Subject: Tracked rover with a pH probe for schools

We make construction kits for classrooms. Science teachers want a small tracked rover that drives up to a puddle or a patch of wet soil, dips a pH electrode and carries the results home. It should also measure air temperature and warn of gas. We plan 10,000 kits a year at a factory cost of about 260 euros, boards and electrode included.

The rover must build up with our present kit: holes every 8 mm, pieces 7.8 mm thick, 4.8 mm pins and cross-shaped axles, and six-pole leads of RJ12 size with an offset latch. We mould small plastic pieces ourselves. Our tools hold nothing longer than 135 mm, and toolroom hours are short. Pupils join the finished units by hand, with a small screwdriver at most.

Teachers have already chosen the electrode (27 mm across, 163 mm long, 3/4 NPT, 5 m lead with BNC plug) and an Arduino Uno R3 with its WiFi shield. The electrode has to dip its glass bulb into water or soft soil level with the ground that the rover stands on.

With the electrode raised, the rover goes into a tray 400 mm long, 270 mm wide and 280 mm high. It should weigh no more than 1.6 kg, reach 0.25 m/s on a level floor and climb a 15 degree ramp. The main supply is 7.4 V, to suit the schools' chargers, and should give 6 W on average. A double lesson means 2 hours of work per charge.

It must notice walls ahead and behind before it reaches them, and stop when it touches something in front. One key must stop every motor even if the program hangs. Pupils will put leads into the wrong sockets, and nothing may burn out. It works indoors and on damp school yards, where it may stand in 10 mm of water.

# The design

**What the rover has to push and lift**

I allow 1.4 kg, or 13.7 N. On the 15 degree ramp the slope takes 13.7 × sin 15° = 3.5 N, and I assume 2 N of rolling drag. Turning on the spot drags the tracks sideways. With full grip, a 144 mm contact length and tracks 168 mm apart, that needs 13.7 × 0.144 / 4 / 0.168 = 2.9 N a track. Climbing and turning together ask 5.7 N a track, which at a 19.4 mm pitch radius is 0.11 N m.

The electrode and the lead that moves with it weigh 0.12 kg. Their centre lies about 82 mm from the arm's axis, so they ask 0.12 × 9.81 × 0.082 = 0.10 N m. The arm's own beams add about 0.01 N m.

**One servo for three axes**

The three loads are so close that one servo serves both tracks and the arm. That makes 30,000 a year from one set of moulds, where a separate arm drive would need a second set. With the cost aim and the short toolroom hours, this decides it.

The motor gives 6 mN m running and 12 mN m stalled at 7.4 V, and turns at 7,900 rpm unloaded. The gears give 49/9 × 22/10 × 21/10 × 19/10 = 47.8:1. Six meshes lose roughly 30 %, which leaves 0.2 N m running and 0.4 N m stalled at the hub.

The gears are moulded in acetal, with modules that grow from 0.5 to 1 toward the hub. The highest tooth stress is in the 0.8 module stage. At stall, without losses, the load there is 0.144 N m / 4 mm = 36 N on 3.2 mm of width, or 36 / (3.2 × 0.8 × 0.3) = 47 MPa. Acetal yields at about 65 MPa.

A thermistor on each motor holds 0.65 A when cold and less as the motor warms. Rated torque therefore lasts a few minutes, which suits ramps and dips.

**Standing the drives over the tracks**

Laid flat in front of the controller, the drive servos would need 99 mm behind the front axle, and the controller 110 mm more. That is 209 mm of base, and a longer track drags more in a turn. Stood upright, they let the controller begin 41 mm behind the front axle and end at 151 mm.

This works because the servo's neck is only 16.6 mm wide. The inner edge of the track passes 0.7 mm from it, and the wide motor body stands above the track.

**Tracks and rails from short pieces**

Each track runs on four equal sprockets 48 mm apart, one driven and three idle. Two end sprockets alone would leave 144 mm of the lower run without support. One ABS sprocket mould makes all eight. The track has 34 acetal links of 12 mm pitch. All come from one mould, and 33 of them arrive ready clipped as a chain. Thirteen TPE pads a track button into the links for grip.

Ten teeth give 120 mm a turn, so 165 rpm is 0.33 m/s unloaded.

A rail from front to rear axle is over 150 mm long, beyond the 135 mm limit. The outer rail is a 15-hole and a 5-hole beam with a splice, the inner one a 13-hole and a 7-hole beam pinned to the base frame. The longest moulded piece is 119.4 mm. The beams are ABS. The pins and axles are acetal, which stands the repeated snapping and runs dry in the beam holes.

The kit's cross axle is the weak link of the drive. A jammed track at full stall twists it with 400 N mm × 1.8 / 15 mm⁴, or 48 MPa. Acetal yields in shear at about 65 / √3 = 38 MPa, so a hard jam can leave the axle twisted.

**Dipping the electrode**

A vertical slide would need new guides and a rack. A swinging arm uses the common servo and two bent beams, keyed to the hub by one common axle and a pin each. Raised, the electrode lies along the rover, so its 163 mm adds little height.

Rubber bands and wire ties lash it into a cradle of beams and side rods. A moulded clamp would cost a tool and would fit only one diameter.

The arm swings to 111 degrees from upright. The guard meets the ground at 101 degrees. At the end of travel the lowest point of the bulb is 3 mm below ground level.

**Noticing walls and touching things**

An ultrasonic sensor looks forward and another looks back. Two sprung plungers 96 mm apart carry the bumper bar, 50 mm above the floor. Each switch closes after 2.8 mm of the 4 mm travel, at about 1.1 N. Both kinds of sensor share one back cap.

**Two supplies**

The main pack holds 2 Ah. Motors and controller draw about 0.8 A at work, or 5.9 W, which gives 2.5 h. The measuring boards take 0.37 A through the Uno's linear regulator. Fed from the same pack they would raise the draw to 1.17 A and cut the time to 1.7 h. So a 9 V lithium block of 0.8 Ah feeds them, for 0.8 / 0.37 = 2.16 h.

These boards, except the gas sensor's, sit on a laser-cut plywood deck of 3 mm on 4 mm, which needs no mould. The lower layer traps the nuts of the Uno's screws.

**Leads and wrong plugs**

Every motor bridge limits its current to 1.33 A and shuts down on a short. The sensor ports have series resistors and a clamp. The back key clears a latch that puts all bridges to sleep, whatever the processor does. The leads loop between the units, and the electrode's lead has a slack bight at the arm's axis. Two hanks on the controller hold about 1.4 m of its spare length, and the run takes 0.9 m.

**Building and servicing**

Servos, sensors and controller leave the factory closed with screws, and the deck's two layers glued together. Pupils pin the base, set in the controller and the drive unit, and add the sprockets with the outer rails. Sensors, arm, deck, mast and electrode follow, and the tracks are clipped round last. The main pack charges through a socket in its front end. Two finger latches hold it, but the base frames reach about 3 mm under each side, so the controller has to be unpinned before the pack comes out. The 9 V block sits behind one rubber band.

**Check against the brief**

- Tray: met, at about 356 × 240 × 245 mm with loose leads.
- Mass: met on an estimate of 1.4 kg against 1.6 kg; to be weighed with the whole 5 m lead and the wider bumper.
- Speed: met by calculation, about 0.31 m/s on the level, as 1 N of drag a track takes 0.019 / 0.4 = 5 % off 0.33 m/s.
- Ramp: met on torque, 0.11 of 0.2 N m with a turn; grip to be tested.
- Supply: met. The 7.4 V pack holds 14.8 Wh, which gives 6 W for nearly 2.5 h. The deck's block is extra.
- Two hours: met by calculation for the main pack, at 2.5 h. The deck's 2.16 h leaves little to spare and is to be tested at full draw, together with the heat in the Uno's regulator, (9 - 5) × 0.37 = 1.5 W.
- Dip: missed for a full dip. The bulb only enters by 3 mm, so water level with the ground doesn't cover it. An electrode 15 mm further forward in its cradle would put the bulb 3 + 15 × sin 111° = 17 mm down, cover its 11 mm and wet the reference junction behind it. But the guard's edge would then end 24 mm down and strike the bottom of a shallower puddle first, and raised the electrode would lead the bumper by 75 mm. A dip that covers the bulb without driving the guard or the glass into hard ground has to be worked out. The push into soft soil is to be tested.
- Walls ahead and behind: sensors fitted; stopping distance to be tested.
- Touch in front: partly missed. The bar is 109 mm wide, leaves the tracks uncovered and passes over anything lower than about 46 mm. The raised electrode leads it by about 60 mm, so a wall over 178 mm high meets the electrode first unless the front sensor stops the rover. Two things have to be worked out: a bumper that spans both tracks and hangs lower on each side of the dipping electrode, with the present bar kept between, and a way for a push on the raised electrode to stop the tracks too. Both are to be tested, the bumper also on a ramp. Neither these two, nor the full dip named above, nor the hank for the electrode's lead, named below, is drawn yet, and all must be made before release.
- Stop key and wrong plugs: partly missed. The stop key and the controller's ports are provided for; to be tested. The deck's jumper leads have no protection, and one in a wrong hole can put 5 V on the 3.3 V supply or reverse a sensor's supply. A guard against that has to be worked out; it isn't drawn yet and must be made before release.
- 10 mm of water: met when still, as the drive hubs begin 13.6 mm up. Nothing is sealed, so splashing is to be tested.
- Kit interfaces and 135 mm limit: met, with 8 mm hole pitch, 7.8 mm pieces, 4.8 mm pins and 119.4 mm at most.
- Hand assembly: not shown. A long pin takes about 20 N to pass a hole; pupils have to try the pins and axles.
- Electrode, Uno and shield: partly missed. All are carried, but 5 - 1.4 - 0.9 = 2.7 m of the electrode's lead has no place. A hank on the left upright, clear of the track, has to be worked out, with what holds it there, as larger hanks on the controller would cover the stop key. The shield's card slot can carry the results home; storing them is to be tested.
- Temperature: sensor fitted on the breadboard; the effect of warm boards beside it is to be tested.
- Gas: sensor fitted. A warning by WiFi alone would miss people beside the rover, so the Uno also works a piezo sounder on the breadboard, between its A5 and 3.3 V leads. Both warnings are to be tested.
- Cost at 10,000 a year: not costed. The common servo, sprocket and sensor cap, the lashings and the plywood deck serve it. The parts have to be priced against the 260 euros, and the toolroom hours counted, before release.

Besides the misses above, two faults stay open, and their cures aren't in the model yet. A track jammed at full stall can twist its axle, so the drives need a current limit that keeps the hub under 38 × 15 / 1.8 = 317 N mm, or a stronger axle. Only the program limits the arm's travel, so a fixed stop at each end has to be worked out before release.

Three trade-offs remain. The main pack can't be changed without unpinning the controller. The tracks have no tensioner. Deck and controller aren't linked, so a pH reading can't steer the rover.

design.py (build123d, millimetres) builds the pieces and their assembly, and ends with product, the parts list, where each made piece names the folder of its shop programs. Its other words: bodies: what moves as one, the first standing still; joins: how the copies of a body hold; joints: a tree, each at 0 in the pose drawn; flexible: thin and springy; stops: copies that meet at the end of a range; loops: pins that close a linkage; couples: gears, screws, belts and cables; followers: pushed along until they touch; rolls: how it runs on the floor; springs: their two ends; cables: drawn only; order: each copy with the way it comes from, and how far; show: about six seconds of the product at work; set: formed after fitting; along: threaded on before the wire is fixed; digs: goes into the ground; yearly: how many are made in a year; spec: the ratings, loads, sizes and flows of such a product; drives: what moves each axis; tools: tool points with their payload. Part 1 of 4:

FILE: design.py
"""Tracked pH rover: a classroom kit of pinned beams with three geared servos, a bumper, two sonars and a dipping electrode."""
import math
from collections import defaultdict
from contextlib import contextmanager
from functools import cache

from build123d import *


M = 8  # hole pitch
BEAM_W, BEAM_T = 7.4, 7.8
HOLE, SINK, SINK_DEPTH = 4.9, 6.0, 0.8  # pin hole and its counterbores
POCKET_RING, POCKET_WALL, POCKET_DEPTH = 7.0, 1.05, 1.8  # core-outs between the holes
PIN_D, PIN_BORE, PIN_COLLAR, PIN_LIP, PIN_RIDGE = 4.8, 3.1, 5.8, 5.6, 4.96
PIN_SLOT, PIN_SLOT_LENGTH, PIN_WINDOW = 1.2, 6.4, (2.4, 1, 13)  # a long pin's window: width, from, to
MIDDLE_LIP, MIDDLE_RAMP = 5.5, 20  # on a long pin's stiffer walls; it passes a hole with about 20 N
AXLE_D, AXLE_RIB, AXLE_GRIP = 4.8, 1.8, 0.08  # a cross hole is this much tighter than the axle
LIP_SEAT = M / 2 + BEAM_T / 2 - SINK_DEPTH  # from a pin's collar to the face that its lip hooks behind
DRAFT, PIN_DRAFT = 0.75, 0.55  # degrees: on moulded walls, and on core pins and tall ribs
SLOPE = math.tan(math.radians(DRAFT))
WALL = 1.4  # housings
SCREW_D, SCREW_LENGTH, SCREW_HEAD, SCREW_PILOT, SCREW_CLEAR = 1.7, 12, 3.2, 1.3, 1.9
BOSS_D = 4.2
BOARD_T = 1.0

# ---------------------------------------------------------------- tracks
LINK_PITCH, LINK_W, LINK_GAP, SPROCKET_TEETH = 12, 38, 0.15, 10
LINK_PLATE, LINK_RIB_TOP = (1.9, 3.0), 4.0  # heights over the hinge line
BARREL_D, BARREL_W, PEG_D, CLIP_D, CLIP_W = 3.6, 7.0, 2.1, 4.6, 2.8
CLIP_BORE, CLIP_MOUTH = PEG_D + 0.2, PEG_D - 0.3  # each clip snaps over a peg of the next link
HORN, HORN_T = (5.6, -2), 1.2  # a guide on each side of the sprocket's rim: its length and its lower edge
PAD_HOLES = 2 * M
SPROCKET_D, SPROCKET_RIM_W, DRUM_D, SPROCKET_W = 40.4, 7.0, 32, 15.8
PITCH_R = LINK_PITCH / 2 / math.sin(math.pi / SPROCKET_TEETH)
LINK_R = LINK_PITCH / 2 / math.tan(math.pi / SPROCKET_TEETH)  # axle to the middle of a link that lies round a sprocket
AXLE_Z = 26
AXLE_STEP, AXLES = 6 * M, 4
WHEELBASE = AXLE_STEP * (AXLES - 1)
TRACK_Y = 84
LINKS = 2 * WHEELBASE // LINK_PITCH + SPROCKET_TEETH
PADDED_LINKS = (2, 4, 7, 10, 13, 16, 19, 21, 22, 24, 27, 30, 33)  # counted rearward along the top run
CLOSING_LINK = 1  # it is clipped in last

LOW = (Align.CENTER, Align.CENTER, Align.MIN)


def polar(radius, degrees, centre=(0, 0)):
    return centre[0] + radius * math.cos(math.radians(degrees)), centre[1] + radius * math.sin(math.radians(degrees))


def heading(a, b):
    return math.degrees(math.atan2(b[1] - a[1], b[0] - a[0]))


def elbow(a, to_a, b, to_b, side):
    """The point that lies to_a from a and to_b from b, left (1) or right (-1) of the line from a to b."""
    span = math.dist(a, b)
    return polar(to_a, heading(a, b) + side * math.degrees(math.acos((to_a**2 + span**2 - to_b**2) / (2 * to_a * span))), a)


def outline(corners, radius=0.0):
    """A polygon with rounded corners; a third number is that corner's own radius."""
    with BuildSketch() as sketch:
        points = [c[:2] for c in corners]
        turn = sum(a[0] * b[1] - a[1] * b[0] for a, b in zip(points, points[1:] + points[:1]))
        Polygon(*(points if turn > 0 else points[::-1]), align=None)
        for corner in corners:
            if r := corner[2] if len(corner) > 2 else radius:
                fillet(sketch.vertices().sort_by_distance((*corner[:2], 0))[0], r)
    return sketch.sketch


def rectangle(x0, y0, x1, y1, radius=0.0):
    return outline([(x0, y0), (x1, y0), (x1, y1), (x0, y1)], radius)


def disc(d, at=(0, 0)):
    return Sketch([Face(Wire.make_circle(d / 2, Plane((*at, 0))))])


def inset(sketch, by):
    with BuildSketch() as inner:
        add(sketch)
        offset(amount=-by, kind=Kind.INTERSECTION)
    return inner.sketch


def prism(sketch, z0, z1, draft=DRAFT, plane=Plane.XY):
    """The sketch drawn from z0 to z1 over its plane, narrowing on the way by the mould's draft."""
    with BuildPart() as solid:
        for face in sketch.faces():
            face = Plane.XY.offset(z0) * face
            if (face.normal_at().Z > 0) != (z1 > z0):
                face = -face
            extrude(face, abs(z1 - z0), taper=draft)
    return plane * solid.part


def slab(sketch, thickness, plane=Plane.XY):
    """The sketch drawn to both sides of a parting line, with draft each way."""
    return prism(sketch, 0, thickness / 2, plane=plane) + prism(sketch, 0, -thickness / 2, plane=plane)


def turned(profile, plane=Plane.XY):
    """A body of revolution from its (radius, height) profile."""
    with BuildPart() as solid:
        revolve(Plane.XZ * outline(profile), Axis.Z)
    return plane * solid.part


def pilot(at, mouth, floor, d=SCREW_PILOT):
    """Cutter for a cored screw hole that is d across at its floor."""
    return prism(disc(round(d + 2 * abs(mouth - floor) * math.tan(math.radians(PIN_DRAFT)), 2), at), mouth, floor, PIN_DRAFT)


def cross(span, rib):
    with BuildSketch() as sketch:
        Rectangle(2 * span, rib)
        Rectangle(rib, 2 * span)
        Circle(span / 2, mode=Mode.INTERSECT)
    return sketch.sketch


@cache
def pin_hole(length=BEAM_T):
    """Cutter for a pin hole with both counterbores."""
    r, s, end = HOLE / 2, SINK / 2, length / 2
    half = [(r + (end - SINK_DEPTH) * SLOPE, end - SINK_DEPTH), (s, end - SINK_DEPTH), (s + SLOPE, end + 0.1), (0, end + 0.1)]
    return turned([*[(x, -z) for x, z in half[::-1]], (r, 0), *half])


@cache
def cross_hole(length=BEAM_T):
    """Cutter for a cross hole that grips an axle's ribs, with a lead-in at both mouths."""
    end, land, flare = length / 2, min(2.8, length / 2 - 0.8), 0.14
    with BuildPart() as cutter:
        extrude(cross(AXLE_D - AXLE_GRIP, AXLE_RIB + 0.02), land, both=True)
        mouth = cross(AXLE_D + 2 * flare, AXLE_RIB + 2 * flare)
        for way in (1, -1):
            add(prism(mouth, way * (end + 0.1), way * land, math.degrees(math.atan(0.8 * flare / (end + 0.1 - land)))))
    return cutter.part


@cache
def cross_socket():
    """Cutter for a blind cross hole one stud deep, its floor at the origin."""
    land = 3
    with BuildPart() as cutter:
        extrude(cross(AXLE_D - AXLE_GRIP, AXLE_RIB + 0.02), land)
        add(prism(cross(AXLE_D + 0.26, AXLE_RIB + 0.26), M, land, 1))
    return cutter.part


# ---------------------------------------------------------------- beams
def row(count, start=(0, 0), degrees=0):
    return [polar(M * k, degrees, start) for k in range(count)]


def beam_outline(legs, width):
    with BuildSketch() as sketch:
        for leg in legs:
            with Locations(Location(((leg[0][0] + leg[-1][0]) / 2, (leg[0][1] + leg[-1][1]) / 2), heading(leg[0], leg[-1]))):
                SlotCenterToCenter(math.dist(leg[0], leg[-1]), width)
    return sketch.sketch


def core_outs(legs, slot=None):
    """The pockets between a beam's holes."""
    with BuildSketch() as pockets:
        add(beam_outline(legs, BEAM_W - 2 * POCKET_WALL))
        with Locations(*{(round(x, 3), round(y, 3)) for leg in legs for x, y in leg}):
            Circle(POCKET_RING / 2, mode=Mode.SUBTRACT)
        if slot:
            add(beam_outline([slot], POCKET_RING), mode=Mode.SUBTRACT)
    return pockets.sketch


def beam(legs, keyed=(), slot=None):
    """A beam of straight legs, each a row of holes. keyed: (place, angle) of its cross holes; slot: the ends of a long hole."""
    holes = list({(round(x, 3), round(y, 3)) for leg in legs for x, y in leg})
    with BuildPart() as part:
        add(slab(beam_outline(legs, BEAM_W), BEAM_T))
        for way in (1, -1):
            add(prism(core_outs(legs, slot), way * BEAM_T / 2, way * (BEAM_T / 2 - POCKET_DEPTH)), mode=Mode.SUBTRACT)
        with Locations(*[h for h in holes if all(math.dist(h, at) > 1 for at, _ in keyed)]):
            add(pin_hole(), mode=Mode.SUBTRACT)
        for at, degrees in keyed:
            add(Location(at, degrees) * cross_hole(), mode=Mode.SUBTRACT)
        if slot:
            for way in (1, -1):
                add(prism(beam_outline([slot], 3.6), way * BEAM_T / 2, way * 0.6), mode=Mode.SUBTRACT)
    return part.part


@cache
def make_beam(holes):
    return beam([row(holes)])


@cache
def make_l_beam():
    """3 x 5 holes; the corner is the origin, the long leg runs along x."""
    return beam([row(5), row(3, degrees=90)])


@cache
def make_short_l_beam():
    """2 x 4 holes, a cross hole at the end of the long leg."""
    return beam([row(4), row(2, degrees=90)], keyed=[((3 * M, 0), 0)])


@cache
def make_t_beam():
    return beam([row(5, (-2 * M, 0)), row(3, degrees=90)])


ARM_KNEE, ARM_WRIST = (0, 6 * M), (2 * M, 8 * M)


@cache
def make_arm_beam():
    """Bent twice by 45 degrees: seven holes up from the hub, a web, then three holes."""
    top = row(3, ARM_WRIST)
    web = [polar(M * 0.8, 45, ARM_KNEE), polar(-M * 0.8, 45, ARM_WRIST)]
    return beam([row(7, degrees=90), [ARM_KNEE, ARM_WRIST], top], keyed=[((0, 0), 0), (top[-1], 0)], slot=web)


BRACE_FOOT, BRACE_HEAD = (9 * M, 44), (2 * M, 8 * M)  # x and height over the axles: in the brick's side, behind the servos
BRACE_KNEE = elbow(BRACE_FOOT, 6 * M, BRACE_HEAD, 2 * M, -1)
BRACE_LEAN = heading(BRACE_FOOT, BRACE_KNEE)
BRACE_BEND = (heading(BRACE_KNEE, BRACE_HEAD) - BRACE_LEAN) % 360


@cache
def make_brace():
    """3 x 7 holes, bent once, a cross hole at the end of the long leg."""
    short = row(3, (6 * M, 0), BRACE_BEND)
    return beam([row(7), short], keyed=[((0, 0), 0)])


def frame_holes(holes):
    """Places of a frame's holes: through its face, through its long sides, through its ends."""
    reach = (holes - 1) // 2
    face = [(M * k, way * 2 * M) for k in range(-reach, reach + 1, 2) for way in (1, -1)]
    sides = [(M * k, way * 2 * M) for k in range(1 - reach, reach, 2) for way in (1, -1)]
    return face, sides, [(way * reach * M, M * k) for k in (-1, 0, 1) for way in (1, -1)]


def side_places(holes):
    """Where a frame's side and end holes lie, each with x pointing outward."""
    _, sides, ends = frame_holes(holes)
    return [*[Location(at, math.copysign(90, at[1])) for at in sides], *[Location(at, 0 if at[0] > 0 else 180) for at in ends]]


def side_groove(way):
    """The upper (1) or lower (-1) half of the groove inside a frame that takes a pin's lip."""
    end, half = BEAM_T / 2, SINK / 2 + 0.05
    return prism(rectangle(-end - 0.6, -half, SINK_DEPTH - end + 0.05, half), way * end, 0)


@cache
def side_hole():
    """Cutter for a pin hole along x through a frame's side: a counterbore outside, the groove inside."""
    r, s, end = HOLE / 2, SINK / 2, BEAM_T / 2
    with BuildPart() as cutter:
        add(turned([(0, -end), (r - 0.02, -end), (r + 0.05, end - SINK_DEPTH), (s, end - SINK_DEPTH), (s + SLOPE, end + 0.1), (0, end + 0.1)], Plane.YZ))
        add([side_groove(1), side_groove(-1)])
    return cutter.part


@cache
def make_frame(holes):
    """An open frame five holes wide, its holes by turns through the face and through the side."""
    x, y = (holes - 1) * M / 2, 2 * M
    with BuildPart() as part:
        add(slab(rectangle(-x - BEAM_T / 2, -y - BEAM_T / 2, x + BEAM_T / 2, y + BEAM_T / 2, BEAM_T / 2), BEAM_T))
        window = rectangle(BEAM_T / 2 - x, BEAM_T / 2 - y, x - BEAM_T / 2, y - BEAM_T / 2, 1)
        for way in (1, -1):
            add(prism(window, way * BEAM_T / 2, 0), mode=Mode.SUBTRACT)
        with Locations(*frame_holes(holes)[0]):
            add(pin_hole(), mode=Mode.SUBTRACT)
        with Locations(*side_places(holes)):
            add(side_hole(), mode=Mode.SUBTRACT)
    return part.part


# ---------------------------------------------------------------- pins, axles, bushes, connectors
def pin_bead(middle=False):
    """One springy side of a stud: a friction ridge in the hole, and behind it a crescent lip, ramped both ways, that passes the hole when it is squeezed."""
    shift, r = ((MIDDLE_LIP if middle else PIN_LIP) - PIN_D) / 2, PIN_D / 2
    ridge, sunk = PIN_RIDGE / 2 - shift, r - 0.5
    ramp = (r - sunk) / math.tan(math.radians(MIDDLE_RAMP))
    lip = [(sunk, M - 0.05 - ramp), (r, M - 0.05), (r, M + 0.05), (sunk, M + 0.05 + ramp)] if middle else [(sunk, LIP_SEAT - 0.14), (r, LIP_SEAT + 0.24), (r, LIP_SEAT + 0.34), (sunk + 0.05, M - 0.1)]
    with BuildPart() as bead:
        add(turned([(0, 3), (sunk, 3), (ridge, 3.5), (ridge, 4.5), (sunk, 5), *lip, (0, lip[-1][1])]))
        split(bisect_by=Plane.YZ)
    return Pos(shift, 0, 0) * bead.part


def pin_slot(k, beyond=2):
    """Cutter for the open slot of a pin's k-th stud; the second one lies across the first."""
    return Location((0, 0, M * k), 90 * k) * prism(rectangle(-PIN_SLOT / 2, M - PIN_SLOT_LENGTH, PIN_SLOT / 2, M + beyond, 0.5), -M, M, 0, Plane.XZ)


@cache
def pin_leg(studs, floor=0.0):
    """A pin from the middle of its collar to its tip, bored down to floor."""
    r, tip, (width, start, end) = PIN_D / 2, M * studs - 0.1, PIN_WINDOW
    with BuildPart() as leg:
        add(turned([(0, 0), (PIN_COLLAR / 2, 0), (PIN_COLLAR / 2, SINK_DEPTH), (r, SINK_DEPTH), (r, tip - 0.4), (r - 0.2, tip), (0, tip)]))
        for k in range(studs):
            with Locations(*[Location((0, 0, M * k), 90 * k + side) for side in (0, 180)]):
                add(pin_bead(middle=k < studs - 1))
        add(prism(disc(PIN_BORE), floor, tip, 0), mode=Mode.SUBTRACT)
        add(pin_slot(studs - 1), mode=Mode.SUBTRACT)
        if studs > 1:
            add(prism(rectangle(-width / 2, start, width / 2, end, 0.8), -M, M, 0, Plane.XZ), mode=Mode.SUBTRACT)
    return leg.part


def pin(studs):
    """One stud below the collar and so many above it."""
    with BuildPart() as part:
        add(pin_leg(studs))
        add(Rot(180, 0, 0) * pin_leg(1))
    return part.part


@cache
def make_pin():
    return pin(1)


@cache
def make_long_pin():
    return pin(2)


def axle_stock(z0, z1):
    r, lead = AXLE_D / 2, 0.5
    with BuildPart() as part:
        add(turned([(0, z0), (r - lead, z0), (r, z0 + lead), (r, z1 - lead), (r - lead, z1), (0, z1)]))
        add(prism(cross(2 * AXLE_D, AXLE_RIB), z0, z1, 0), mode=Mode.INTERSECT)
    return part.part


@cache
def make_axle(studs):
    with BuildPart() as part:
        add(axle_stock(0.2, M * studs - 0.2))
    return part.part


@cache
def make_stop_axle(studs):
    """Its flat head lies in a beam's counterbore."""
    with BuildPart() as part:
        add(axle_stock(0.2, M * studs - 0.2))
        add(prism(disc(PIN_COLLAR), 0, SINK_DEPTH, 0))
    return part.part


@cache
def make_stud_axle():
    """Three studs long, with a collar and a hollow stud at one end."""
    with BuildPart() as part:
        add(axle_stock(0.2, 3 * M - 0.2))
        add(turned([(0, -0.2), (1.5, -0.2), (1.5, -2.6), (PIN_D / 2, -2.6), (PIN_D / 2, -1), (3.4, -1), (3.4, 0), (PIN_COLLAR / 2, 0), (PIN_COLLAR / 2, SINK_DEPTH), (0, SINK_DEPTH)]))
    return part.part


@cache
def make_axle_pin():
    with BuildPart() as part:
        add(pin_leg(1, SINK_DEPTH))
        add(axle_stock(0.2 - M, 0.6))
    return part.part


def bush(length):
    end, r, neck, rim = length / 2 - 0.05, BEAM_W / 2, 3.4, 1.1
    with BuildPart() as part:
        add(turned([(0, -end), (r, -end), (r, rim - end), (neck, rim - end + 0.4), (neck, end - rim - 0.4), (r, end - rim), (r, end), (0, end)]))
        add(cross_hole(2 * end), mode=Mode.SUBTRACT)
    return part.part


@cache
def make_bush():
    return bush(M)


@cache
def make_half_bush():
    return bush(M / 2)


@cache
def make_cross_link():
    """Half a beam thick; it keys two axles to each other."""
    with BuildPart() as part:
        add(slab(beam_outline([row(2)], BEAM_W), BEAM_T / 2))
        with Locations(*row(2)):
            add(cross_hole(BEAM_T / 2), mode=Mode.SUBTRACT)
    return part.part


@cache
def make_sleeve():
    """Joins two axles end to end; four ribs run along it."""
    length = 2 * M - 0.2
    with BuildPart() as part:
        Cylinder(3.3, length)
        extrude(cross(BEAM_W + 0.2, 2.6), length / 2, both=True)
        add(cross_hole(length), mode=Mode.SUBTRACT)
    return part.part


def horseshoe(reach):
    """A beam's round end, cut square at reach along x."""
    with BuildSketch() as sketch:
        Circle(BEAM_W / 2)
        Rectangle(reach, BEAM_W, align=(Align.MIN, Align.CENTER))
    return sketch.sketch


@cache
def make_cross_block():
    """A pin hole along z, and one stud beside it a cross hole along x."""
    with BuildPart() as part:
        add(slab(Rot(0, 0, 90) * horseshoe(M), BEAM_T))
        with Locations(Location((0, M, 0), (0, 90, 0))):
            Cylinder(BEAM_W / 2, BEAM_T)
            add(cross_hole(), mode=Mode.SUBTRACT)
        add(pin_hole(), mode=Mode.SUBTRACT)
    return part.part


@cache
def make_pin_hub():
    """An eye along z with a pin standing out along x."""
    with BuildPart() as part:
        add(slab(horseshoe(BEAM_T / 2), BEAM_T))
        add(Plane((M / 2, 0, 0), x_dir=(0, 1, 0), z_dir=(1, 0, 0)) * pin_leg(1, SINK_DEPTH))
        add(turned([(0, 3), (PIN_COLLAR / 2, 3), (PIN_COLLAR / 2, M / 2), (0, M / 2)], Plane.YZ))
        add(pin_hole(), mode=Mode.SUBTRACT)
    return part.part


EYE_REACH = 12  # from the eye to the mouth of its socket


@cache
def make_axle_eye():
    """An eye along z with a cross socket along x."""
    along = Plane((0, 0, 0), x_dir=(0, 1, 0), z_dir=(1, 0, 0))
    with BuildPart() as part:
        add(slab(disc(BEAM_W), BEAM_T))
        add(turned([(0, 0), (2.9, 0), (2.9, 4.4), (3.5, 5), (3.5, EYE_REACH - 0.1), (0, EYE_REACH - 0.1)], along))
        add(along.offset(EYE_REACH - M) * cross_socket(), mode=Mode.SUBTRACT)
        add(pin_hole(), mode=Mode.SUBTRACT)
    return part.part


# ---------------------------------------------------------------- track
CLIP_Y = BARREL_W / 2 + 0.25  # inner face of the clips


def link_windows():
    """Over the pegs, for the next link's clips."""
    width = CLIP_W + 2 * (CLIP_Y - BARREL_W / 2)
    with BuildSketch() as sketch:
        with Locations((LINK_PITCH / 2, 0)), GridLocations(1, BARREL_W + width, 1, 2):
            Rectangle(CLIP_D + 0.6, width)
    return sketch.sketch


@cache
def make_track_link():
    """x runs along the track and z outward; a barrel with two pegs at one hinge, two open clips at the other, and two guide horns between them."""
    half, (under, over) = LINK_PITCH / 2, LINK_PLATE
    edge, side, clip_end = half - LINK_GAP, LINK_W / 2, CLIP_Y + CLIP_W
    with BuildPart() as part:
        add(prism(rectangle(-edge, -side, edge, side, 0.6), under, over, 0))
        with BuildSketch(Plane.XY.offset(over)):  # tread: three grousers and a ring round each hole
            with GridLocations(4, 1, 3, 1):
                Rectangle(1.2, LINK_W - 1)
            with GridLocations(1, PAD_HOLES, 1, 2):
                Circle(3.5)
        extrude(amount=LINK_RIB_TOP - over)
        add(prism(link_windows(), under, LINK_RIB_TOP + 1, 0), mode=Mode.SUBTRACT)
        with BuildSketch(Plane.XY.offset(under)):  # stiffeners under the wings
            with GridLocations(1, 30, 1, 2):
                SlotOverall(7.6, 7, rotation=90)
                SlotOverall(5.6, 5, rotation=90, mode=Mode.SUBTRACT)
        extrude(amount=-1.2)
        with BuildSketch(Plane.XZ):  # barrel, which the sprocket's notches drive
            add(disc(BARREL_D, (half, 0)))
            add(rectangle(half - BARREL_D / 2, 0, edge, under + 0.2))
        extrude(amount=BARREL_W / 2, both=True)
        extrude(Plane.XZ * disc(PEG_D, (half, 0)), clip_end + 0.2, both=True)
        with BuildSketch() as clip:
            add(disc(CLIP_D, (-half, 0)))
            add(rectangle(-edge, 0, CLIP_D / 2 - half, under + 0.2))
            add(disc(CLIP_BORE, (-half, 0)), mode=Mode.SUBTRACT)
            mouth = [(CLIP_MOUTH / 2, 0), (CLIP_MOUTH / 2, -1.1), (CLIP_MOUTH / 2 + 0.5, -CLIP_D / 2)]
            add(outline([(x - half, z) for x, z in mouth] + [(-x - half, z) for x, z in mouth[::-1]]), mode=Mode.SUBTRACT)
        for way in (1, -1):
            add(prism(clip.sketch, way * CLIP_Y, way * clip_end, 0, Plane.XZ))
            add(prism(rectangle(-HORN[0] / 2, way * CLIP_Y, HORN[0] / 2, way * (CLIP_Y + HORN_T), 0.4), under, HORN[1], 1.5))
        with GridLocations(1, PAD_HOLES, 1, 2):
            Cylinder(HOLE / 2, 4 * LINK_RIB_TOP, mode=Mode.SUBTRACT)
    return part.part


def link_place(k):
    """The k-th link of a track, counted rearward from the hinge over the front axle."""
    run = WHEELBASE // LINK_PITCH
    lower, k = divmod(k, LINKS // 2)
    x, angle, radius = (LINK_PITCH * (k + 0.5), 90, PITCH_R) if k < run else (WHEELBASE, 90 - 360 / SPROCKET_TEETH * (k + 0.5 - run), LINK_R)
    if lower:
        x, angle = WHEELBASE - x, angle - 180
    return Pos(x, 0, 0) * Rot(0, 90 - angle, 0) * Pos(0, 0, radius)


@cache
def make_track():
    """The chain of links but for the last one, as it lies on its sprockets, the origin on the front axle."""
    with BuildPart() as part:
        with Locations(*[link_place(k) for k in range(LINKS) if k != CLOSING_LINK]):
            add(make_track_link())
    return part.part


def pad_arch():
    """Cutter for the arch under a pad's middle, where a nail lifts it off."""
    return prism(outline([(-2.8, LINK_RIB_TOP), (-1, LINK_RIB_TOP + 0.9, 1.5), (1, LINK_RIB_TOP + 0.9, 1.5), (2.8, LINK_RIB_TOP)]), -M / 2, M / 2, 0, Plane.YZ)


@cache
def make_grip_pad():
    """A rubber cleat with two mushroom studs that button through a link."""
    top, (under, _) = AXLE_Z - PITCH_R, LINK_PLATE
    with BuildPart() as part:
        add(prism(beam_outline([[(0, -M - 0.5), (0, M + 0.5)]], 7.6), LINK_RIB_TOP, top, 8))
        fillet(part.faces().sort_by(Axis.Z)[-1].edges(), 1.2)
        add(pad_arch(), mode=Mode.SUBTRACT)
        with GridLocations(1, PAD_HOLES, 1, 2):
            add(turned([(0, 0.2), (1.8, 0.2), (2.85, under - 0.7), (2.85, under - 0.05), (PIN_D / 2, under - 0.05), (PIN_D / 2, LINK_RIB_TOP), (0, LINK_RIB_TOP)]))
    return part.part


@cache
def make_sprocket():
    """A notched rim between two drums; six pin holes round the cross hole."""
    web = 1.6
    with BuildSketch() as rim:
        Circle(SPROCKET_D / 2)
        with PolarLocations(PITCH_R, SPROCKET_TEETH, start_angle=90):
            Circle(BARREL_D / 2 + 0.15, mode=Mode.SUBTRACT)
            add(outline([(-0.7, -1.8), (2, -3), (2, 3), (-0.7, 1.8)]), mode=Mode.SUBTRACT)
    with BuildPart() as part:
        add(slab(rim.sketch, SPROCKET_RIM_W))
        add(slab(disc(DRUM_D), SPROCKET_W))
        for way in (1, -1):
            add(prism(disc(DRUM_D - 2 * WALL - 0.2), way * SPROCKET_W / 2, way * web / 2), mode=Mode.SUBTRACT)
        add(slab(disc(BEAM_W - 0.4), SPROCKET_W))
        with PolarLocations(M + 0.5, 6, start_angle=30):
            add(slab(disc(BEAM_W + 0.2), SPROCKET_W - 2))
            add(pin_hole(SPROCKET_W - 2), mode=Mode.SUBTRACT)
        add(cross_hole(SPROCKET_W), mode=Mode.SUBTRACT)
    return part.part


# ---------------------------------------------------------------- large servo: x from the hub to the socket, y toward the lug, z across (left is +)
HUB_R, HUB_RECESS_R, HUB_SHAFT_D, HUB_FLATS = 12.4, 11.3, 7.0, 5.8
HUB_BEARING_D, HUB_BEARING_END = 9.6, 6.4  # a boss on each shell reaches into the disc, and carries the shaft over 3.7 mm
NECK_HALF, BODY_HALF, PANEL_HALF, SOCKET_HALF, FOOT_HALF, RING_HALF = 8.3, 18, 19.6, 10, 11.9, 7
NECK_TOP, BODY_FRONT, BODY_BACK, BODY_FLOOR, BODY_TOP, EDGE_R = 20.2, 43.5, 84, 4, 41, 0.8
SOCKET_BOX, SOCKET_COLLAR = (BODY_BACK, 13, 98, 32), (1.4, 1.3)  # the collar round the plug: height, wall
LUG_HOLES, FOOT_HOLES = row(3, (2 * M, 3 * M)), row(3, (7 * M, 0))
SERVO_SCREWS = [(16.9, 17.5), (32.5, -0.9), (46.3, 27.8), (80.2, 8)]
SERVO_SCREW_SEAT = 6.4
NECK_COLLAR_D, BODY_COLLAR_D = 5.4, 5.8  # inside the left shell, round the screws' counterbores
SERVO_DOWELS, DOWEL_D, DOWEL_H, DOWEL_SLOT = [(7, 17.2), (73.5, 7)], 2, 3, 0.4  # they set the shells to each other, the rear one in a slot
COVER_FOOT, COVER_PEGS, PEG = 16, [(64, 35.4), (76, 35.4)], 1.6
PANEL = [(49, 8.5), (76, 8.5), (80, 13), (80, 37.3, 2), (61, 37.3), (49, 26.5)]
# The gear train, greased, 47.8 : 1 (teeth, module, from z, to z, profile shift)
MOTOR_PINION = (9, 0.5, -3.8, -1.2, 0.2)
FIRST_WHEEL, FIRST_PINION = (49, 0.5, -3.6, -1.3, -0.2), (10, 0.7, -6.8, -3.6, 0.2)
THROAT_IDLER = (19, 0.7, -6.6, -4.0, -0.2)
SECOND_WHEEL, SECOND_PINION = (22, 0.7, -6.3, -3.1, 0.2), (10, 0.8, -1.7, 6.1, 0.2)
THIRD_WHEEL, THIRD_PINION = (21, 0.8, 2.9, 6.1, -0.2), (10, 1, -2.7, 2.9, 0)
HUB_IDLER, HUB_GEAR = (12, 1, -2.5, 2.5, 0), (19, 1, -2.5, 2.5, 0)
ENCODER_GEAR, ENCODER_DISC, ENCODER_SLOTS = (20, 0.5, -2.9, -1.8, -0.2), (12, -6.2, -5.2), 9
ENCODER_HUB = (4, -7.8, -1.3)  # diameter, from z, to z; it stands over the gear's face, and keeps the gate there off the motor's plate
PRESSURE_ANGLE, BACKLASH, ROOT_FILLET = 25, 0.16, 0.22  # the last two in modules
END_FLOAT, WHEEL_RECESS = 0.2, (6, 1.7)  # a pin's boss reaches into the second and the third wheel: diameter, depth
GEAR_PIN, IDLER_PIN = (2, 12), (3, 15)  # diameter, length
GEAR_PLAY, PIN_GRIP, PIN_BOSS_WALL, LEAD_IN = 0.15, 2.8, 1.2, 0.3
PIN_ROOM, PIN_PASS = 0.12, 0.5  # round a pin's free end: in the bore that carries it, and in the boss that only holds the motor's plate down
FIRST_WEB = (2.6, 9.5, 0.7)  # the first wheel is sunk between hub and rim, where its gate lies: radii, depth
THROAT_WEB = (2, 4.4, 0.6)  # so is the throat idler, whose gate passes under the first wheel
GEAR_BORE, IDLER_BORE = GEAR_PIN[0] + GEAR_PLAY, IDLER_PIN[0] + GEAR_PLAY
CAN_D, CAN_LENGTH, CAN_FACE, CAN_BOSS_D, CAN_BOSSES, MOTOR_SHAFT = 24, 16, 0.4, 6.2, (1.3, 1.8), 1.5  # the bosses' heights: front, rear
CAN_KEY_AT, CAN_KEY_D, CAN_KEY_DEPTH = (-9.4, 0), 2.2, 1.6  # a locating hole in the motor's face
PLATE_T, PLATE_POSTS = 1.4, [(64.8, 31.6), (71.3, 31.6), (73, 17.4)]  # the motor's plate, and the posts that it stands on
THERMISTOR_D, THERMISTOR_T, THERMISTOR_Z = 9, 3, 8
SERVO_BOARD_Y, BOARD_RIBS = 16.2, (86.6, 91, 95.4)  # the board's underside, and the x of the ribs that hold it


def centres(a, b):
    return (a[0] + b[0]) * a[1] / 2


FIRST_AT, SECOND_AT = (58.3, 18.6), (35.9, 9.6)
MOTOR_AT = polar(centres(MOTOR_PINION, FIRST_WHEEL), 35, FIRST_AT)
ENCODER_AT = polar(centres(MOTOR_PINION, ENCODER_GEAR), -4, MOTOR_AT)
THROAT_AT = elbow(SECOND_AT, centres(SECOND_WHEEL, THROAT_IDLER), FIRST_AT, centres(THROAT_IDLER, FIRST_PINION), -1)
THIRD_AT = polar(centres(SECOND_PINION, THIRD_WHEEL), 190, SECOND_AT)
IDLER_AT = elbow((0, 0), centres(HUB_GEAR, HUB_IDLER), THIRD_AT, centres(HUB_IDLER, THIRD_PINION), 1)
KEEPER_AT = polar(5.4, 248, THROAT_AT)
# steel pins: place, pin, lower end, tops of the right shell's boss and of the left one's (None: the pin ends in the motor's plate, or under the first wheel)
GEAR_PINS = [(IDLER_AT, IDLER_PIN, -7.5, HUB_IDLER[2] - END_FLOAT, HUB_IDLER[3] + END_FLOAT),
             (THIRD_AT, IDLER_PIN, -7.5, THIRD_PINION[2] - END_FLOAT, THIRD_WHEEL[3] - WHEEL_RECESS[1] + END_FLOAT),
             (SECOND_AT, IDLER_PIN, -7.5, SECOND_WHEEL[2] + WHEEL_RECESS[1] - END_FLOAT, SECOND_PINION[3] + END_FLOAT),
             (THROAT_AT, GEAR_PIN, THROAT_IDLER[3] - GEAR_PIN[1], THROAT_IDLER[2] - END_FLOAT, None),
             (FIRST_AT, GEAR_PIN, -9.8, FIRST_PINION[2] - END_FLOAT, CAN_FACE + 0.05),
             (ENCODER_AT, GEAR_PIN, CAN_FACE - 0.2 - GEAR_PIN[1], -8, None)]


def tip_radius(gear):
    """A pinion of under ten teeth has them shortened, so that they keep a land."""
    count, module, _, _, shift = gear
    return module * (count / 2 + shift + (1 if count >= 10 else 0.9))


def teeth(gear):
    """Involute spur teeth with rounded roots, the first one on the x axis."""
    count, module, z0, z1, shift = gear
    pitch_r, angle = count * module / 2, math.radians(PRESSURE_ANGLE)
    base, tip, root = pitch_r * math.cos(angle), tip_radius(gear), pitch_r + (shift - 1.25) * module
    roll = lambda r: math.tan(a := math.acos(min(base / r, 1))) - a
    half = lambda r: math.degrees(((math.pi - BACKLASH) / 2 + 2 * shift * math.tan(angle)) / count + roll(pitch_r) - roll(r))
    start = max(base, root + ROOT_FILLET * module)
    flank = (start, (start + tip) / 2, tip)
    edges = []
    for k in range(count):
        middle = 360 * k / count
        up, down = [polar(r, middle - half(r)) for r in flank], [polar(r, middle + half(r)) for r in flank[::-1]]
        edges += [Edge.make_three_point_arc(*up), Edge.make_line(up[-1], down[0]), Edge.make_three_point_arc(*down),
                  Edge.make_three_point_arc(down[-1], polar(root, middle + 180 / count), polar(start, middle + 360 / count - half(start)))]
    return Pos(0, 0, z0) * Solid.extrude(Face(Wire(edges)), (0, 0, z1 - z0))


def wheel_recess(face):
    """Cutter for the recess in a wheel's outer face, which lies at that z."""
    return prism(disc(WHEEL_RECESS[0]), face, face - math.copysign(WHEEL_RECESS[1], face), 0)


def spur(*gears, bore=GEAR_BORE, recess=None):
    """One or two gears on a common hub."""
    z0, z1 = min(g[2] for g in gears), max(g[3] for g in gears)
    with BuildPart() as part:
        for gear in gears:
            add(teeth(gear))
        if len(gears) > 1 and gears[0][3] < gears[1][2]:  # a plain neck from the wheel to its pinion
            add(prism(disc(round(2 * tip_radius(gears[1]) + 0.3, 1)), gears[0][3], gears[1][2]))
        add(prism(disc(bore), z0, z1, 0), mode=Mode.SUBTRACT)
        if recess:
            add(wheel_recess(recess), mode=Mode.SUBTRACT)
    return part.part


@cache
def make_motor_pinion():
    return spur(MOTOR_PINION, bore=MOTOR_SHAFT - 0.05)


def sunk_web(gear, web):
    inner, outer, depth = web
    return prism(disc(2 * outer) - disc(2 * inner), gear[3], gear[3] - depth, 10)


@cache
def make_first_gear():
    with BuildPart() as part:
        add(spur(FIRST_WHEEL, FIRST_PINION))
        add(sunk_web(FIRST_WHEEL, FIRST_WEB), mode=Mode.SUBTRACT)
    return part.part


@cache
def make_throat_idler():
    with BuildPart() as part:
        add(spur(THROAT_IDLER))
        add(sunk_web(THROAT_IDLER, THROAT_WEB), mode=Mode.SUBTRACT)
    return part.part


@cache
def make_second_gear():
    return spur(SECOND_WHEEL, SECOND_PINION, bore=IDLER_BORE, recess=SECOND_WHEEL[2])


@cache
def make_third_gear():
    return spur(THIRD_WHEEL, THIRD_PINION, bore=IDLER_BORE, recess=THIRD_WHEEL[3])


@cache
def make_hub_idler():
    return spur(HUB_IDLER, bore=IDLER_BORE)


@cache
def make_encoder_wheel():
    d, z0, z1 = ENCODER_DISC
    with BuildPart() as part:
        add(teeth(ENCODER_GEAR))
        add(prism(disc(ENCODER_HUB[0]), *ENCODER_HUB[1:], 0))
        with BuildSketch(Plane.XY.offset(z0)):
            Circle(d / 2)
            with PolarLocations(d / 2, ENCODER_SLOTS):
                Rectangle(5.6, 1.4, mode=Mode.SUBTRACT)
        extrude(amount=z1 - z0)
        Cylinder(GEAR_BORE / 2, 20, mode=Mode.SUBTRACT)
    return part.part


def hub_square(more=0.0):
    with BuildSketch() as sketch:
        Circle((HUB_SHAFT_D + more) / 2)
        Rectangle(HUB_FLATS + more, HUB_FLATS + more, rotation=45, mode=Mode.INTERSECT)
    return sketch.sketch


DISC_BACK, DISC_SEAT, DISC_FACE = FOOT_HALF - BEAM_T + SINK_DEPTH, HUB_BEARING_END + 0.3, FOOT_HALF


@cache
def make_hub_gear():
    """The output gear; its shaft takes a cross axle, and a disc on the square at each end."""
    with BuildPart() as part:
        add(teeth(HUB_GEAR))
        for way in (1, -1):
            add(prism(disc(HUB_SHAFT_D), 0, way * DISC_SEAT, 0))
            add(prism(hub_square(), way * DISC_SEAT, way * DISC_FACE))
        add(cross_hole(2 * DISC_FACE), mode=Mode.SUBTRACT)
    return part.part


@cache
def make_hub_disc():
    step = RING_HALF + 0.2
    with BuildPart() as part:
        add(turned([(0, DISC_BACK), (HUB_RECESS_R - 0.25, DISC_BACK), (HUB_RECESS_R - 0.2, step), (HUB_R - 0.3, step), (HUB_R - 0.4, DISC_FACE, 0.5), (0, DISC_FACE)]))
        add(prism(disc(HUB_BEARING_D + 0.4), DISC_BACK, DISC_SEAT), mode=Mode.SUBTRACT)
        add(prism(hub_square(-AXLE_GRIP), DISC_SEAT, DISC_FACE), mode=Mode.SUBTRACT)
        with PolarLocations(M, 4):
            add(Pos(0, 0, DISC_FACE - BEAM_T / 2) * pin_hole(), mode=Mode.SUBTRACT)
            add(prism(rectangle(0, -2.1, M, 2.1), DISC_BACK, step), mode=Mode.SUBTRACT)
        with PolarLocations(7.4, 4, start_angle=45):
            add(prism(outline([(-2.6, -0.9), (2.4, -2.1), (2.4, 2.1), (-2.6, 0.9)], 0.5), DISC_FACE, DISC_SEAT + 1.2), mode=Mode.SUBTRACT)
    return part.part


def neck_outline():
    with BuildSketch() as sketch:
        Circle(HUB_R)
        add(outline([polar(HUB_R, 135), polar(HUB_R, -66), (22, -3.5, 4), (38, -3.5, 1), (44.5, 3), (55, 3), (55, NECK_TOP), (NECK_TOP - HUB_R * math.sqrt(2), NECK_TOP, 4)]))
    return sketch.sketch


def body_outline():
    return outline([(BODY_FRONT, 11), (50, BODY_FLOOR), (BODY_BACK, BODY_FLOOR, 3), (BODY_BACK, BODY_TOP, 4), (57, BODY_TOP), (BODY_FRONT, 29)], 2)


def cover_band(gap=0.0):
    """Where the white cover takes the place of the shells, seen from the side."""
    return outline([(44 - gap, 36), (53 - gap / 2, 26 - gap), (60, 33.4 - gap), (80.2 - gap, 33.4 - gap), (80.2 - gap, COVER_FOOT - gap), (BODY_BACK + 2, COVER_FOOT - gap), (BODY_BACK + 2, 46), (52, 46)])


@cache
def servo_room():
    """The inside of the left shell."""
    x0, y0, x1, y1 = SOCKET_BOX
    with BuildPart() as room:
        add(prism(inset(neck_outline(), WALL), 0, NECK_HALF - WALL))
        add(prism(disc(2 * (HUB_R + WALL)), NECK_HALF, HUB_GEAR[3] + END_FLOAT), mode=Mode.SUBTRACT)
        add(prism(inset(body_outline(), WALL), 0, BODY_HALF - WALL))
        add(prism(disc(2 * tip_radius(THROAT_IDLER) + 1.1, THROAT_AT), 0, NECK_HALF - WALL))
        add(prism(inset(outline(PANEL, 1), WALL + 0.2), BODY_HALF - WALL, BODY_HALF + 0.1))
        add(prism(rectangle(x0, y0 + WALL, x1 - WALL + 0.4, y1 - WALL), 0, SOCKET_HALF - WALL))
    return room.part


def three_holes(holes):
    """Cutters for a cross hole between two pin holes."""
    return Compound([Pos(*at) * cutter for at, cutter in zip(holes, (pin_hole(), cross_hole(), pin_hole()))])


def rounded_side(sketch, half):
    """Half a case from the parting to its side, where the edge is blended."""
    with BuildPart() as part:
        add(prism(sketch, 0, half))
        fillet(part.faces().sort_by(Axis.Z)[-1].edges(), EDGE_R)
    return part.part


@cache
def body_inside():
    """What ribs and posts in the left shell's body may fill: its room, and part of its walls."""
    return prism(inset(body_outline(), WALL / 2), 0, BODY_HALF - WALL / 2) + prism(inset(outline(PANEL, 1), WALL / 2 + 0.2), BODY_HALF - WALL / 2, BODY_HALF + 0.4)


def socket_top():
    return SERVO_BOARD_Y + BOARD_T + SOCKET_H


def plug_window(more=0.0):
    """Its outline in the end of the socket's box, from the parting outward."""
    return socket_top() - 10.6 - more, socket_top() + 0.2 + more, PLUG_W / 2 + 0.4 + more


def bore(at, d, mouth, floor):
    """Cutter for a cored seat that is d across at its floor, with a lead-in."""
    way, r = math.copysign(1, floor - mouth), d / 2 + (abs(floor - mouth) - LEAD_IN) * math.tan(math.radians(PIN_DRAFT))
    return Pos(*at) * turned([(0, mouth), (r + LEAD_IN, mouth), (r, mouth + way * LEAD_IN), (d / 2, floor), (0, floor)])


@cache
def servo_half():
    """What both shells share, drawn as the left one."""
    x0, y0, x1, y1 = SOCKET_BOX
    with BuildPart() as part:
        add(rounded_side(body_outline(), BODY_HALF))
        add(prism(cover_band(0.28), BODY_HALF + 0.5, 0, PIN_DRAFT), mode=Mode.SUBTRACT)
        add(prism(outline(PANEL, 1), BODY_HALF, PANEL_HALF, 12))
        add(prism(neck_outline(), 0, NECK_HALF))
        add(prism(outline([(37.5, 8), (40, 5), (47, 5), (47, 19), (40, 19), (37.5, 16)], 1), NECK_HALF - 1, FOOT_HALF, 8))
        add(prism(rectangle(x0 + 0.1, y0, x1, y1, 1), 0, SOCKET_HALF))
        add(prism(rectangle(x0 - 1, y0, x0 + 2, COVER_FOOT - 0.2), 0, SOCKET_HALF))
        low, high, half = plug_window(SOCKET_COLLAR[1])
        add(prism(rectangle(x1 - 1, low, x1 + SOCKET_COLLAR[0], high), 0, half))
        add(prism(outline([(52.3, -3.7, 3), (BODY_BACK, -3.7, 3), (BODY_BACK, 5), (52.3, 5)]), 0, FOOT_HALF))
        add(servo_room(), mode=Mode.SUBTRACT)
        add(prism(rectangle(78.6, 5, 83, 9.6), BODY_HALF - 1, 0))  # ties the rear screw's boss into its corner
        for at in SERVO_DOWELS:
            add(prism(disc(BOSS_D + 0.2, at), shell_height(at) - 1, 0))
        # ribs take the board in a slot, and hold its socket from above, from the side and from behind
        side = SOCKET_HALF - 1
        for x in BOARD_RIBS:
            rib = lambda y_from, y_to, z, x=x: prism(rectangle(x - 0.5, y_from, x + 0.5, y_to), side, z, PIN_DRAFT)
            add(rib(y0 + 1, SERVO_BOARD_Y, SOCKET_W / 2 - 0.5))
            add(rib(socket_top() + 0.02, y1 - 1, 2))
            if x > MOTOR_PADS[1][0] + 1:
                add(rib(SERVO_BOARD_Y + BOARD_T + 0.1, y1 - 1, SOCKET_W / 2 + 0.1))
        add(prism(rectangle(x0 + 0.3, socket_top() - 6, SERVO_MOUTH - SIDE_SOCKET - 0.05, y1 - 1), side, 3, PIN_DRAFT))
        # hub: recess for the disc, and the bearing
        add(prism(disc(2 * HUB_R + 0.2) + outline([(0, 0), *[polar(2 * HUB_R, a) for a in (110, 180, 250, 319)]]), NECK_HALF + 1, RING_HALF, 0), mode=Mode.SUBTRACT)
        add(prism(disc(2 * HUB_RECESS_R + 0.1), RING_HALF, DISC_BACK - 1), mode=Mode.SUBTRACT)
        add(prism(disc(HUB_BEARING_D), DISC_BACK - 1, HUB_BEARING_END))
        add(bore((0, 0), HUB_SHAFT_D + GEAR_PLAY, HUB_GEAR[3] + END_FLOAT, HUB_BEARING_END), mode=Mode.SUBTRACT)
        add(Pos(0, 0, M) * three_holes(FOOT_HOLES), mode=Mode.SUBTRACT)
        add(prism(core_outs([FOOT_HOLES]), FOOT_HALF, FOOT_HALF - POCKET_DEPTH), mode=Mode.SUBTRACT)
        for at in FOOT_HOLES:
            add(prism(disc(SINK + 0.15, at), 0, M / 2 + 0.1), mode=Mode.SUBTRACT)
        add(prism(rectangle(77, -2.2, 82.4, 2.6, 1), 0, FOOT_HALF - WALL), mode=Mode.SUBTRACT)
        # plug window, grooves in the panel, pips that the cover snaps over
        low, high, half = plug_window()
        add(prism(rectangle(x1 - WALL, low, x1 + 2, high), 0, half), mode=Mode.SUBTRACT)
        with Locations((71.5, 23, PANEL_HALF)), GridLocations(1, 2.4, 1, 7):
            Box(13, 0.9, 0.5, mode=Mode.SUBTRACT)
        for at in COVER_PEGS:
            add(Pos(*at) * turned([(0, BODY_HALF - 0.5), (PEG / 2 - 0.2, BODY_HALF - 0.5), (PEG / 2, BODY_HALF - 0.3), (PEG / 2, BODY_HALF + 0.2), (0, BODY_HALF + 0.2)]))
    return part.part


def shell_height(at):
    return NECK_HALF if at[0] < BODY_FRONT else BODY_HALF


def shell_post(sketch, at, top):
    """In the left shell, from its side wall down to top."""
    return prism(sketch, NECK_HALF - 1, top) if at[0] < BODY_FRONT else prism(sketch, BODY_HALF + 0.3, top, PIN_DRAFT) & body_inside()


def idler_boss():
    """The left boss of the hub idler's pin is open on the side where the third wheel passes."""
    d, rim = IDLER_PIN[0] + 2 * PIN_BOSS_WALL + 1, THIRD_WHEEL[3] + 2 * END_FLOAT
    gap = disc(2 * tip_radius(THIRD_WHEEL) + 1, THIRD_AT) + Location(IDLER_AT, heading(IDLER_AT, THIRD_AT)) * rectangle(0, -1.15, 3, 1.15)
    return shell_post(disc(d, IDLER_AT), IDLER_AT, HUB_IDLER[3] + END_FLOAT) - prism(gap, 2, rim, PIN_DRAFT)


def dowel_slot():
    """Cutter for the rear dowel's seat, which is long toward the front one."""
    ends = [polar(way * DOWEL_SLOT / 2, heading(*SERVO_DOWELS), SERVO_DOWELS[1]) for way in (1, -1)]
    return prism(beam_outline([ends], DOWEL_D + 0.1), 0, DOWEL_H + 0.5, PIN_DRAFT)


@cache
def make_left_shell():
    can_back = CAN_FACE + CAN_LENGTH + 0.05
    with BuildPart() as part:
        add(servo_half())
        add(prism(disc(CAN_BOSS_D + 3.2, MOTOR_AT), BODY_HALF + 0.2, can_back, 0))
        add(bore(MOTOR_AT, CAN_BOSS_D + 0.1, can_back, can_back + CAN_BOSSES[1] + 0.05), mode=Mode.SUBTRACT)
        for at, (d, length), low, _, boss in GEAR_PINS:
            if boss is not None:
                add(idler_boss() if at == IDLER_AT else shell_post(disc(d + 2 * PIN_BOSS_WALL, at), at, boss))
                add(bore(at, d + (PIN_PASS if at == FIRST_AT else PIN_ROOM), boss, low + length + 0.1), mode=Mode.SUBTRACT)
        add(bore(SERVO_DOWELS[0], DOWEL_D + 0.04, 0, DOWEL_H + 0.5), mode=Mode.SUBTRACT)
        add(dowel_slot(), mode=Mode.SUBTRACT)
        for at in SERVO_SCREWS:
            top = shell_height(at)
            add(prism(disc(BOSS_D, at), min(top - 1, SERVO_SCREW_SEAT + 1), 0))
            collar, case = (BODY_COLLAR_D, body_outline()) if top > NECK_HALF else (NECK_COLLAR_D, neck_outline())
            add(prism(disc(collar, at), top - 1, SERVO_SCREW_SEAT - WALL) & prism(inset(case, 0.3), 0, top))
            add(prism(disc(SCREW_HEAD + 0.55, at), top + 0.1, SERVO_SCREW_SEAT), mode=Mode.SUBTRACT)
            add(pilot(at, 0, SERVO_SCREW_SEAT, SCREW_CLEAR), mode=Mode.SUBTRACT)
    return part.part


def throat_ribs():
    """They tie the throat idler's post to the floor wall, a screw's boss and the first gear's post."""
    ends = [polar(9, 292, THROAT_AT), SERVO_SCREWS[2], FIRST_AT]
    return beam_outline([[THROAT_AT, end] for end in ends], 1.2)

@cache
def make_right_shell():
    standing = lambda sketch, at, top: shell_post(sketch, at, -top).mirror(Plane.XY)
    with BuildPart() as part:
        add(servo_half().mirror(Plane.XY))
        add(slab(outline([(12.3, NECK_TOP + 0.1), (35.7, NECK_TOP + 0.1), (35.7, 27.7, 3), (12.3, 27.7, 3)]), BEAM_T))  # the lug
        add(prism(rectangle(12.3, NECK_TOP - 1, 35.7, NECK_TOP + 0.7), 0, -BEAM_T / 2))
        add(three_holes(LUG_HOLES), mode=Mode.SUBTRACT)
        for way in (1, -1):
            add(prism(core_outs([LUG_HOLES]), way * BEAM_T / 2, way * (BEAM_T / 2 - POCKET_DEPTH)), mode=Mode.SUBTRACT)
        add(standing(throat_ribs(), THROAT_AT, FIRST_PINION[2] - 0.8))
        for at, (d, _), low, boss, _ in GEAR_PINS:
            add(standing(disc(d + 2 * PIN_BOSS_WALL + (at == THROAT_AT), at), at, boss))
            add(prism(disc(d - 0.04, at), boss, low, 0), mode=Mode.SUBTRACT)
            add(bore(at, d - 0.04, boss, min(low + PIN_GRIP, boss - 2 * LEAD_IN)), mode=Mode.SUBTRACT)
        for at in PLATE_POSTS:
            add(standing(disc(3, at), at, CAN_FACE - PLATE_T))
        for at in SERVO_DOWELS:
            add(Pos(*at) * turned([(0, 0), (DOWEL_D / 2, 0), (DOWEL_D / 2 - 0.03, DOWEL_H - LEAD_IN), (DOWEL_D / 2 - LEAD_IN, DOWEL_H), (0, DOWEL_H)]))
        for at in SERVO_SCREWS:
            add(prism(disc(BOSS_D, at), 1 - shell_height(at), 0))
            add(pilot(at, 0, SERVO_SCREW_SEAT - SCREW_LENGTH - 1), mode=Mode.SUBTRACT)
    return part.part


@cache
def make_motor_plate():
    """It takes the motor's front boss and the pins of both gears that the pinion drives, and a peg on its arm keeps the throat idler down"""
    under = CAN_FACE - PLATE_T
    with BuildSketch() as plan:
        add(outline([(55.8, 16.2), (74.4, 15.4), (80, 24), (80, 28.6), (72.6, 33.6), (62.4, 33.6), (58.4, 28)], 1.5))
        add(beam_outline([[FIRST_AT, KEEPER_AT]], 3.6))
        add(disc(6, FIRST_AT))
    with BuildPart() as part:
        add(prism(plan.sketch, under, CAN_FACE))
        add(prism(disc(2, KEEPER_AT), under, THROAT_IDLER[3] + END_FLOAT))
        add(prism(Pos(*MOTOR_AT) * disc(CAN_KEY_D - 0.15, CAN_KEY_AT), CAN_FACE, CAN_FACE + CAN_KEY_DEPTH - 0.3))  # keeps the motor from turning
        add(bore(MOTOR_AT, CAN_BOSS_D - 0.08, CAN_FACE, under), mode=Mode.SUBTRACT)
        for at in (FIRST_AT, ENCODER_AT):
            add(prism(disc(4, at), under, FIRST_WHEEL[3] + END_FLOAT))
            add(bore(at, GEAR_PIN[0] + PIN_ROOM, FIRST_WHEEL[3] + END_FLOAT, CAN_FACE), mode=Mode.SUBTRACT)
    return part.part


def cover_core():
    """The cover's inside and its notch for the socket, both open downward."""
    with BuildPart() as core:
        add(prism(inset(body_outline(), WALL), -BODY_HALF, BODY_HALF, 0))
        add(prism(rectangle(40, WALL - BODY_HALF - 0.15, BODY_BACK - WALL + 0.15, BODY_HALF - WALL + 0.15), -COVER_FOOT + 6, -BODY_TOP, PIN_DRAFT, Plane.XZ), mode=Mode.INTERSECT)
        add(prism(rectangle(BODY_BACK - 4, WALL - SOCKET_HALF - 0.2, BODY_BACK + 3, SOCKET_HALF - WALL + 0.2), -COVER_FOOT + 6, -SOCKET_BOX[3] + 0.6, DRAFT, Plane.XZ))
    return core.part


@cache
def make_servo_cover():
    with BuildPart() as part:
        add(rounded_side(body_outline(), BODY_HALF - 0.05))
        mirror(about=Plane.XY)
        add(slab(cover_band(), 2 * BODY_HALF + 2), mode=Mode.INTERSECT)
        add(cover_core(), mode=Mode.SUBTRACT)
        with Locations(*COVER_PEGS):
            Cylinder(PEG / 2 + 0.05, 3 * BODY_HALF, mode=Mode.SUBTRACT)
    return part.part


@cache
def make_motor_can():
    front, back, r = -CAN_BOSSES[0], CAN_LENGTH + CAN_BOSSES[1], CAN_BOSS_D / 2
    with BuildPart() as part:
        add(turned([(0.8, front), (r, front, 0.3), (r, 0), (CAN_D / 2, 0, 0.6), (CAN_D / 2, CAN_LENGTH, 0.6), (r, CAN_LENGTH), (r, back, 0.3), (0, back), (0, CAN_LENGTH + 1), (0.8, CAN_LENGTH + 1),
                    (0.8, CAN_LENGTH - 2), (8, CAN_LENGTH - 2), (8, 1.2), (0.8, 1.2)]))
        add(prism(disc(CAN_KEY_D, CAN_KEY_AT), 0, CAN_KEY_DEPTH, 0), mode=Mode.SUBTRACT)
    return part.part


@cache
def make_motor_rotor():
    # the knurl under the pinion is drawn smooth
    with BuildPart() as part:
        add(prism(disc(MOTOR_SHAFT), MOTOR_PINION[2] - CAN_FACE, CAN_LENGTH + 0.8, 0))
        add(turned([(0, 1.4), (2, 1.4), (2, 2.5), (7.6, 2.5), (7.6, CAN_LENGTH - 5), (2, CAN_LENGTH - 5), (2, CAN_LENGTH - 2.2), (0, CAN_LENGTH - 2.2)]))
    return part.part


@cache
def make_thermistor():
    """A PTC disc in its bed of heat-conducting glue on the side of the can, in the motor's frame"""
    with BuildPart() as part:
        add(prism(disc(THERMISTOR_D, (0, THERMISTOR_Z)), CAN_D / 2 - 1, CAN_D / 2 + THERMISTOR_T, 0, Plane.XZ))
        Cylinder(CAN_D / 2 + 0.02, CAN_LENGTH, align=LOW, mode=Mode.SUBTRACT)
    return part.part


# in the servo board's own frame: x as in the servo, y toward the right shell, z up
SERVO_BOARD = [(75, 2.4), (BODY_BACK + 0.3, 2.4), (BODY_BACK + 0.3, -8.4), (96.7, -8.4), (96.7, 8.4), (75, 8.4)]
SERVO_MOUTH = SOCKET_BOX[2] - WALL + 0.3
MOTOR_PADS = [(86, 7.1), (89, 7.1)]
FORK_AT = (ENCODER_AT[0], -(ENCODER_DISC[1] + ENCODER_DISC[2]) / 2)


def board(corners, thickness=BOARD_T, holes=()):
    with BuildPart() as part:
        extrude(outline(corners, 0.6), thickness)
        for x, y, d in holes:
            add(prism(disc(d, (x, y)), 0, thickness, 0), mode=Mode.SUBTRACT)
    return part.part


@cache
def make_servo_board():
    return board(SERVO_BOARD, holes=peg_holes(SERVO_MOUTH, 0))


@cache
def make_encoder_fork():
    with BuildPart() as part:
        Box(4.2, 4.8, 6.6, align=LOW)
        with Locations((0, 0, 2.5)):
            Box(5, 2, 7, align=LOW, mode=Mode.SUBTRACT)
    return part.part


# ---------------------------------------------------------------- kit plug and sockets (6P6C, RJ12 size): the plug goes in along -z, its latch faces +y
PLUG_W, PLUG_H, PLUG_DEPTH, PLUG_LENGTH, SOCKET_W, SOCKET_H = 9.6, 6.6, 9, 13, 12, 12
SIDE_SOCKET, TOP_SOCKET = 11.5, 16  # their lengths
LATCH_TAIL = 7  # the latch stands so far out of the socket, for a thumb
SOCKET_PEG_D, SOCKET_PEG_SPAN, SOCKET_PEG_BACK, SOCKET_LEGS_BACK = 1.9, 8, 3.8, 8  # the side socket's two pegs and its six legs, behind its mouth
TOP_SOCKET_LEGS = 3.7  # under its middle


def peg_holes(mouth_x, y):
    """In a board, for a side socket that faces away from x = 0."""
    return [(mouth_x - math.copysign(SOCKET_PEG_BACK, mouth_x), y + way * SOCKET_PEG_SPAN / 2, SOCKET_PEG_D + 0.1) for way in (1, -1)]


def socket(length):
    with BuildPart() as part:
        add(prism(rectangle(-SOCKET_W / 2, -SOCKET_H / 2, SOCKET_W / 2, SOCKET_H / 2), -length, 0, 0))
        add(prism(rectangle(-PLUG_W / 2 - 0.1, -PLUG_H / 2 - 1.1, PLUG_W / 2 + 0.1, PLUG_H / 2 - 0.9), -PLUG_DEPTH, 0, 0), mode=Mode.SUBTRACT)
        add(prism(rectangle(-0.7, 0, 3.7, 4.2), -PLUG_DEPTH, 0, 0), mode=Mode.SUBTRACT)
        add(prism(rectangle(-0.7, 0, 3.7, 4.9), -PLUG_DEPTH, -1.2, 0), mode=Mode.SUBTRACT)
    return part.part


@cache
def make_side_socket():
    with BuildPart() as part:
        add(socket(SIDE_SOCKET))
        for way in (1, -1):
            add(prism(disc(SOCKET_PEG_D, (way * SOCKET_PEG_SPAN / 2, -SOCKET_PEG_BACK)), SOCKET_H / 2, SOCKET_H / 2 + 1.6, 0, Plane.XZ))
    return part.part


@cache
def make_top_socket():
    return socket(TOP_SOCKET)
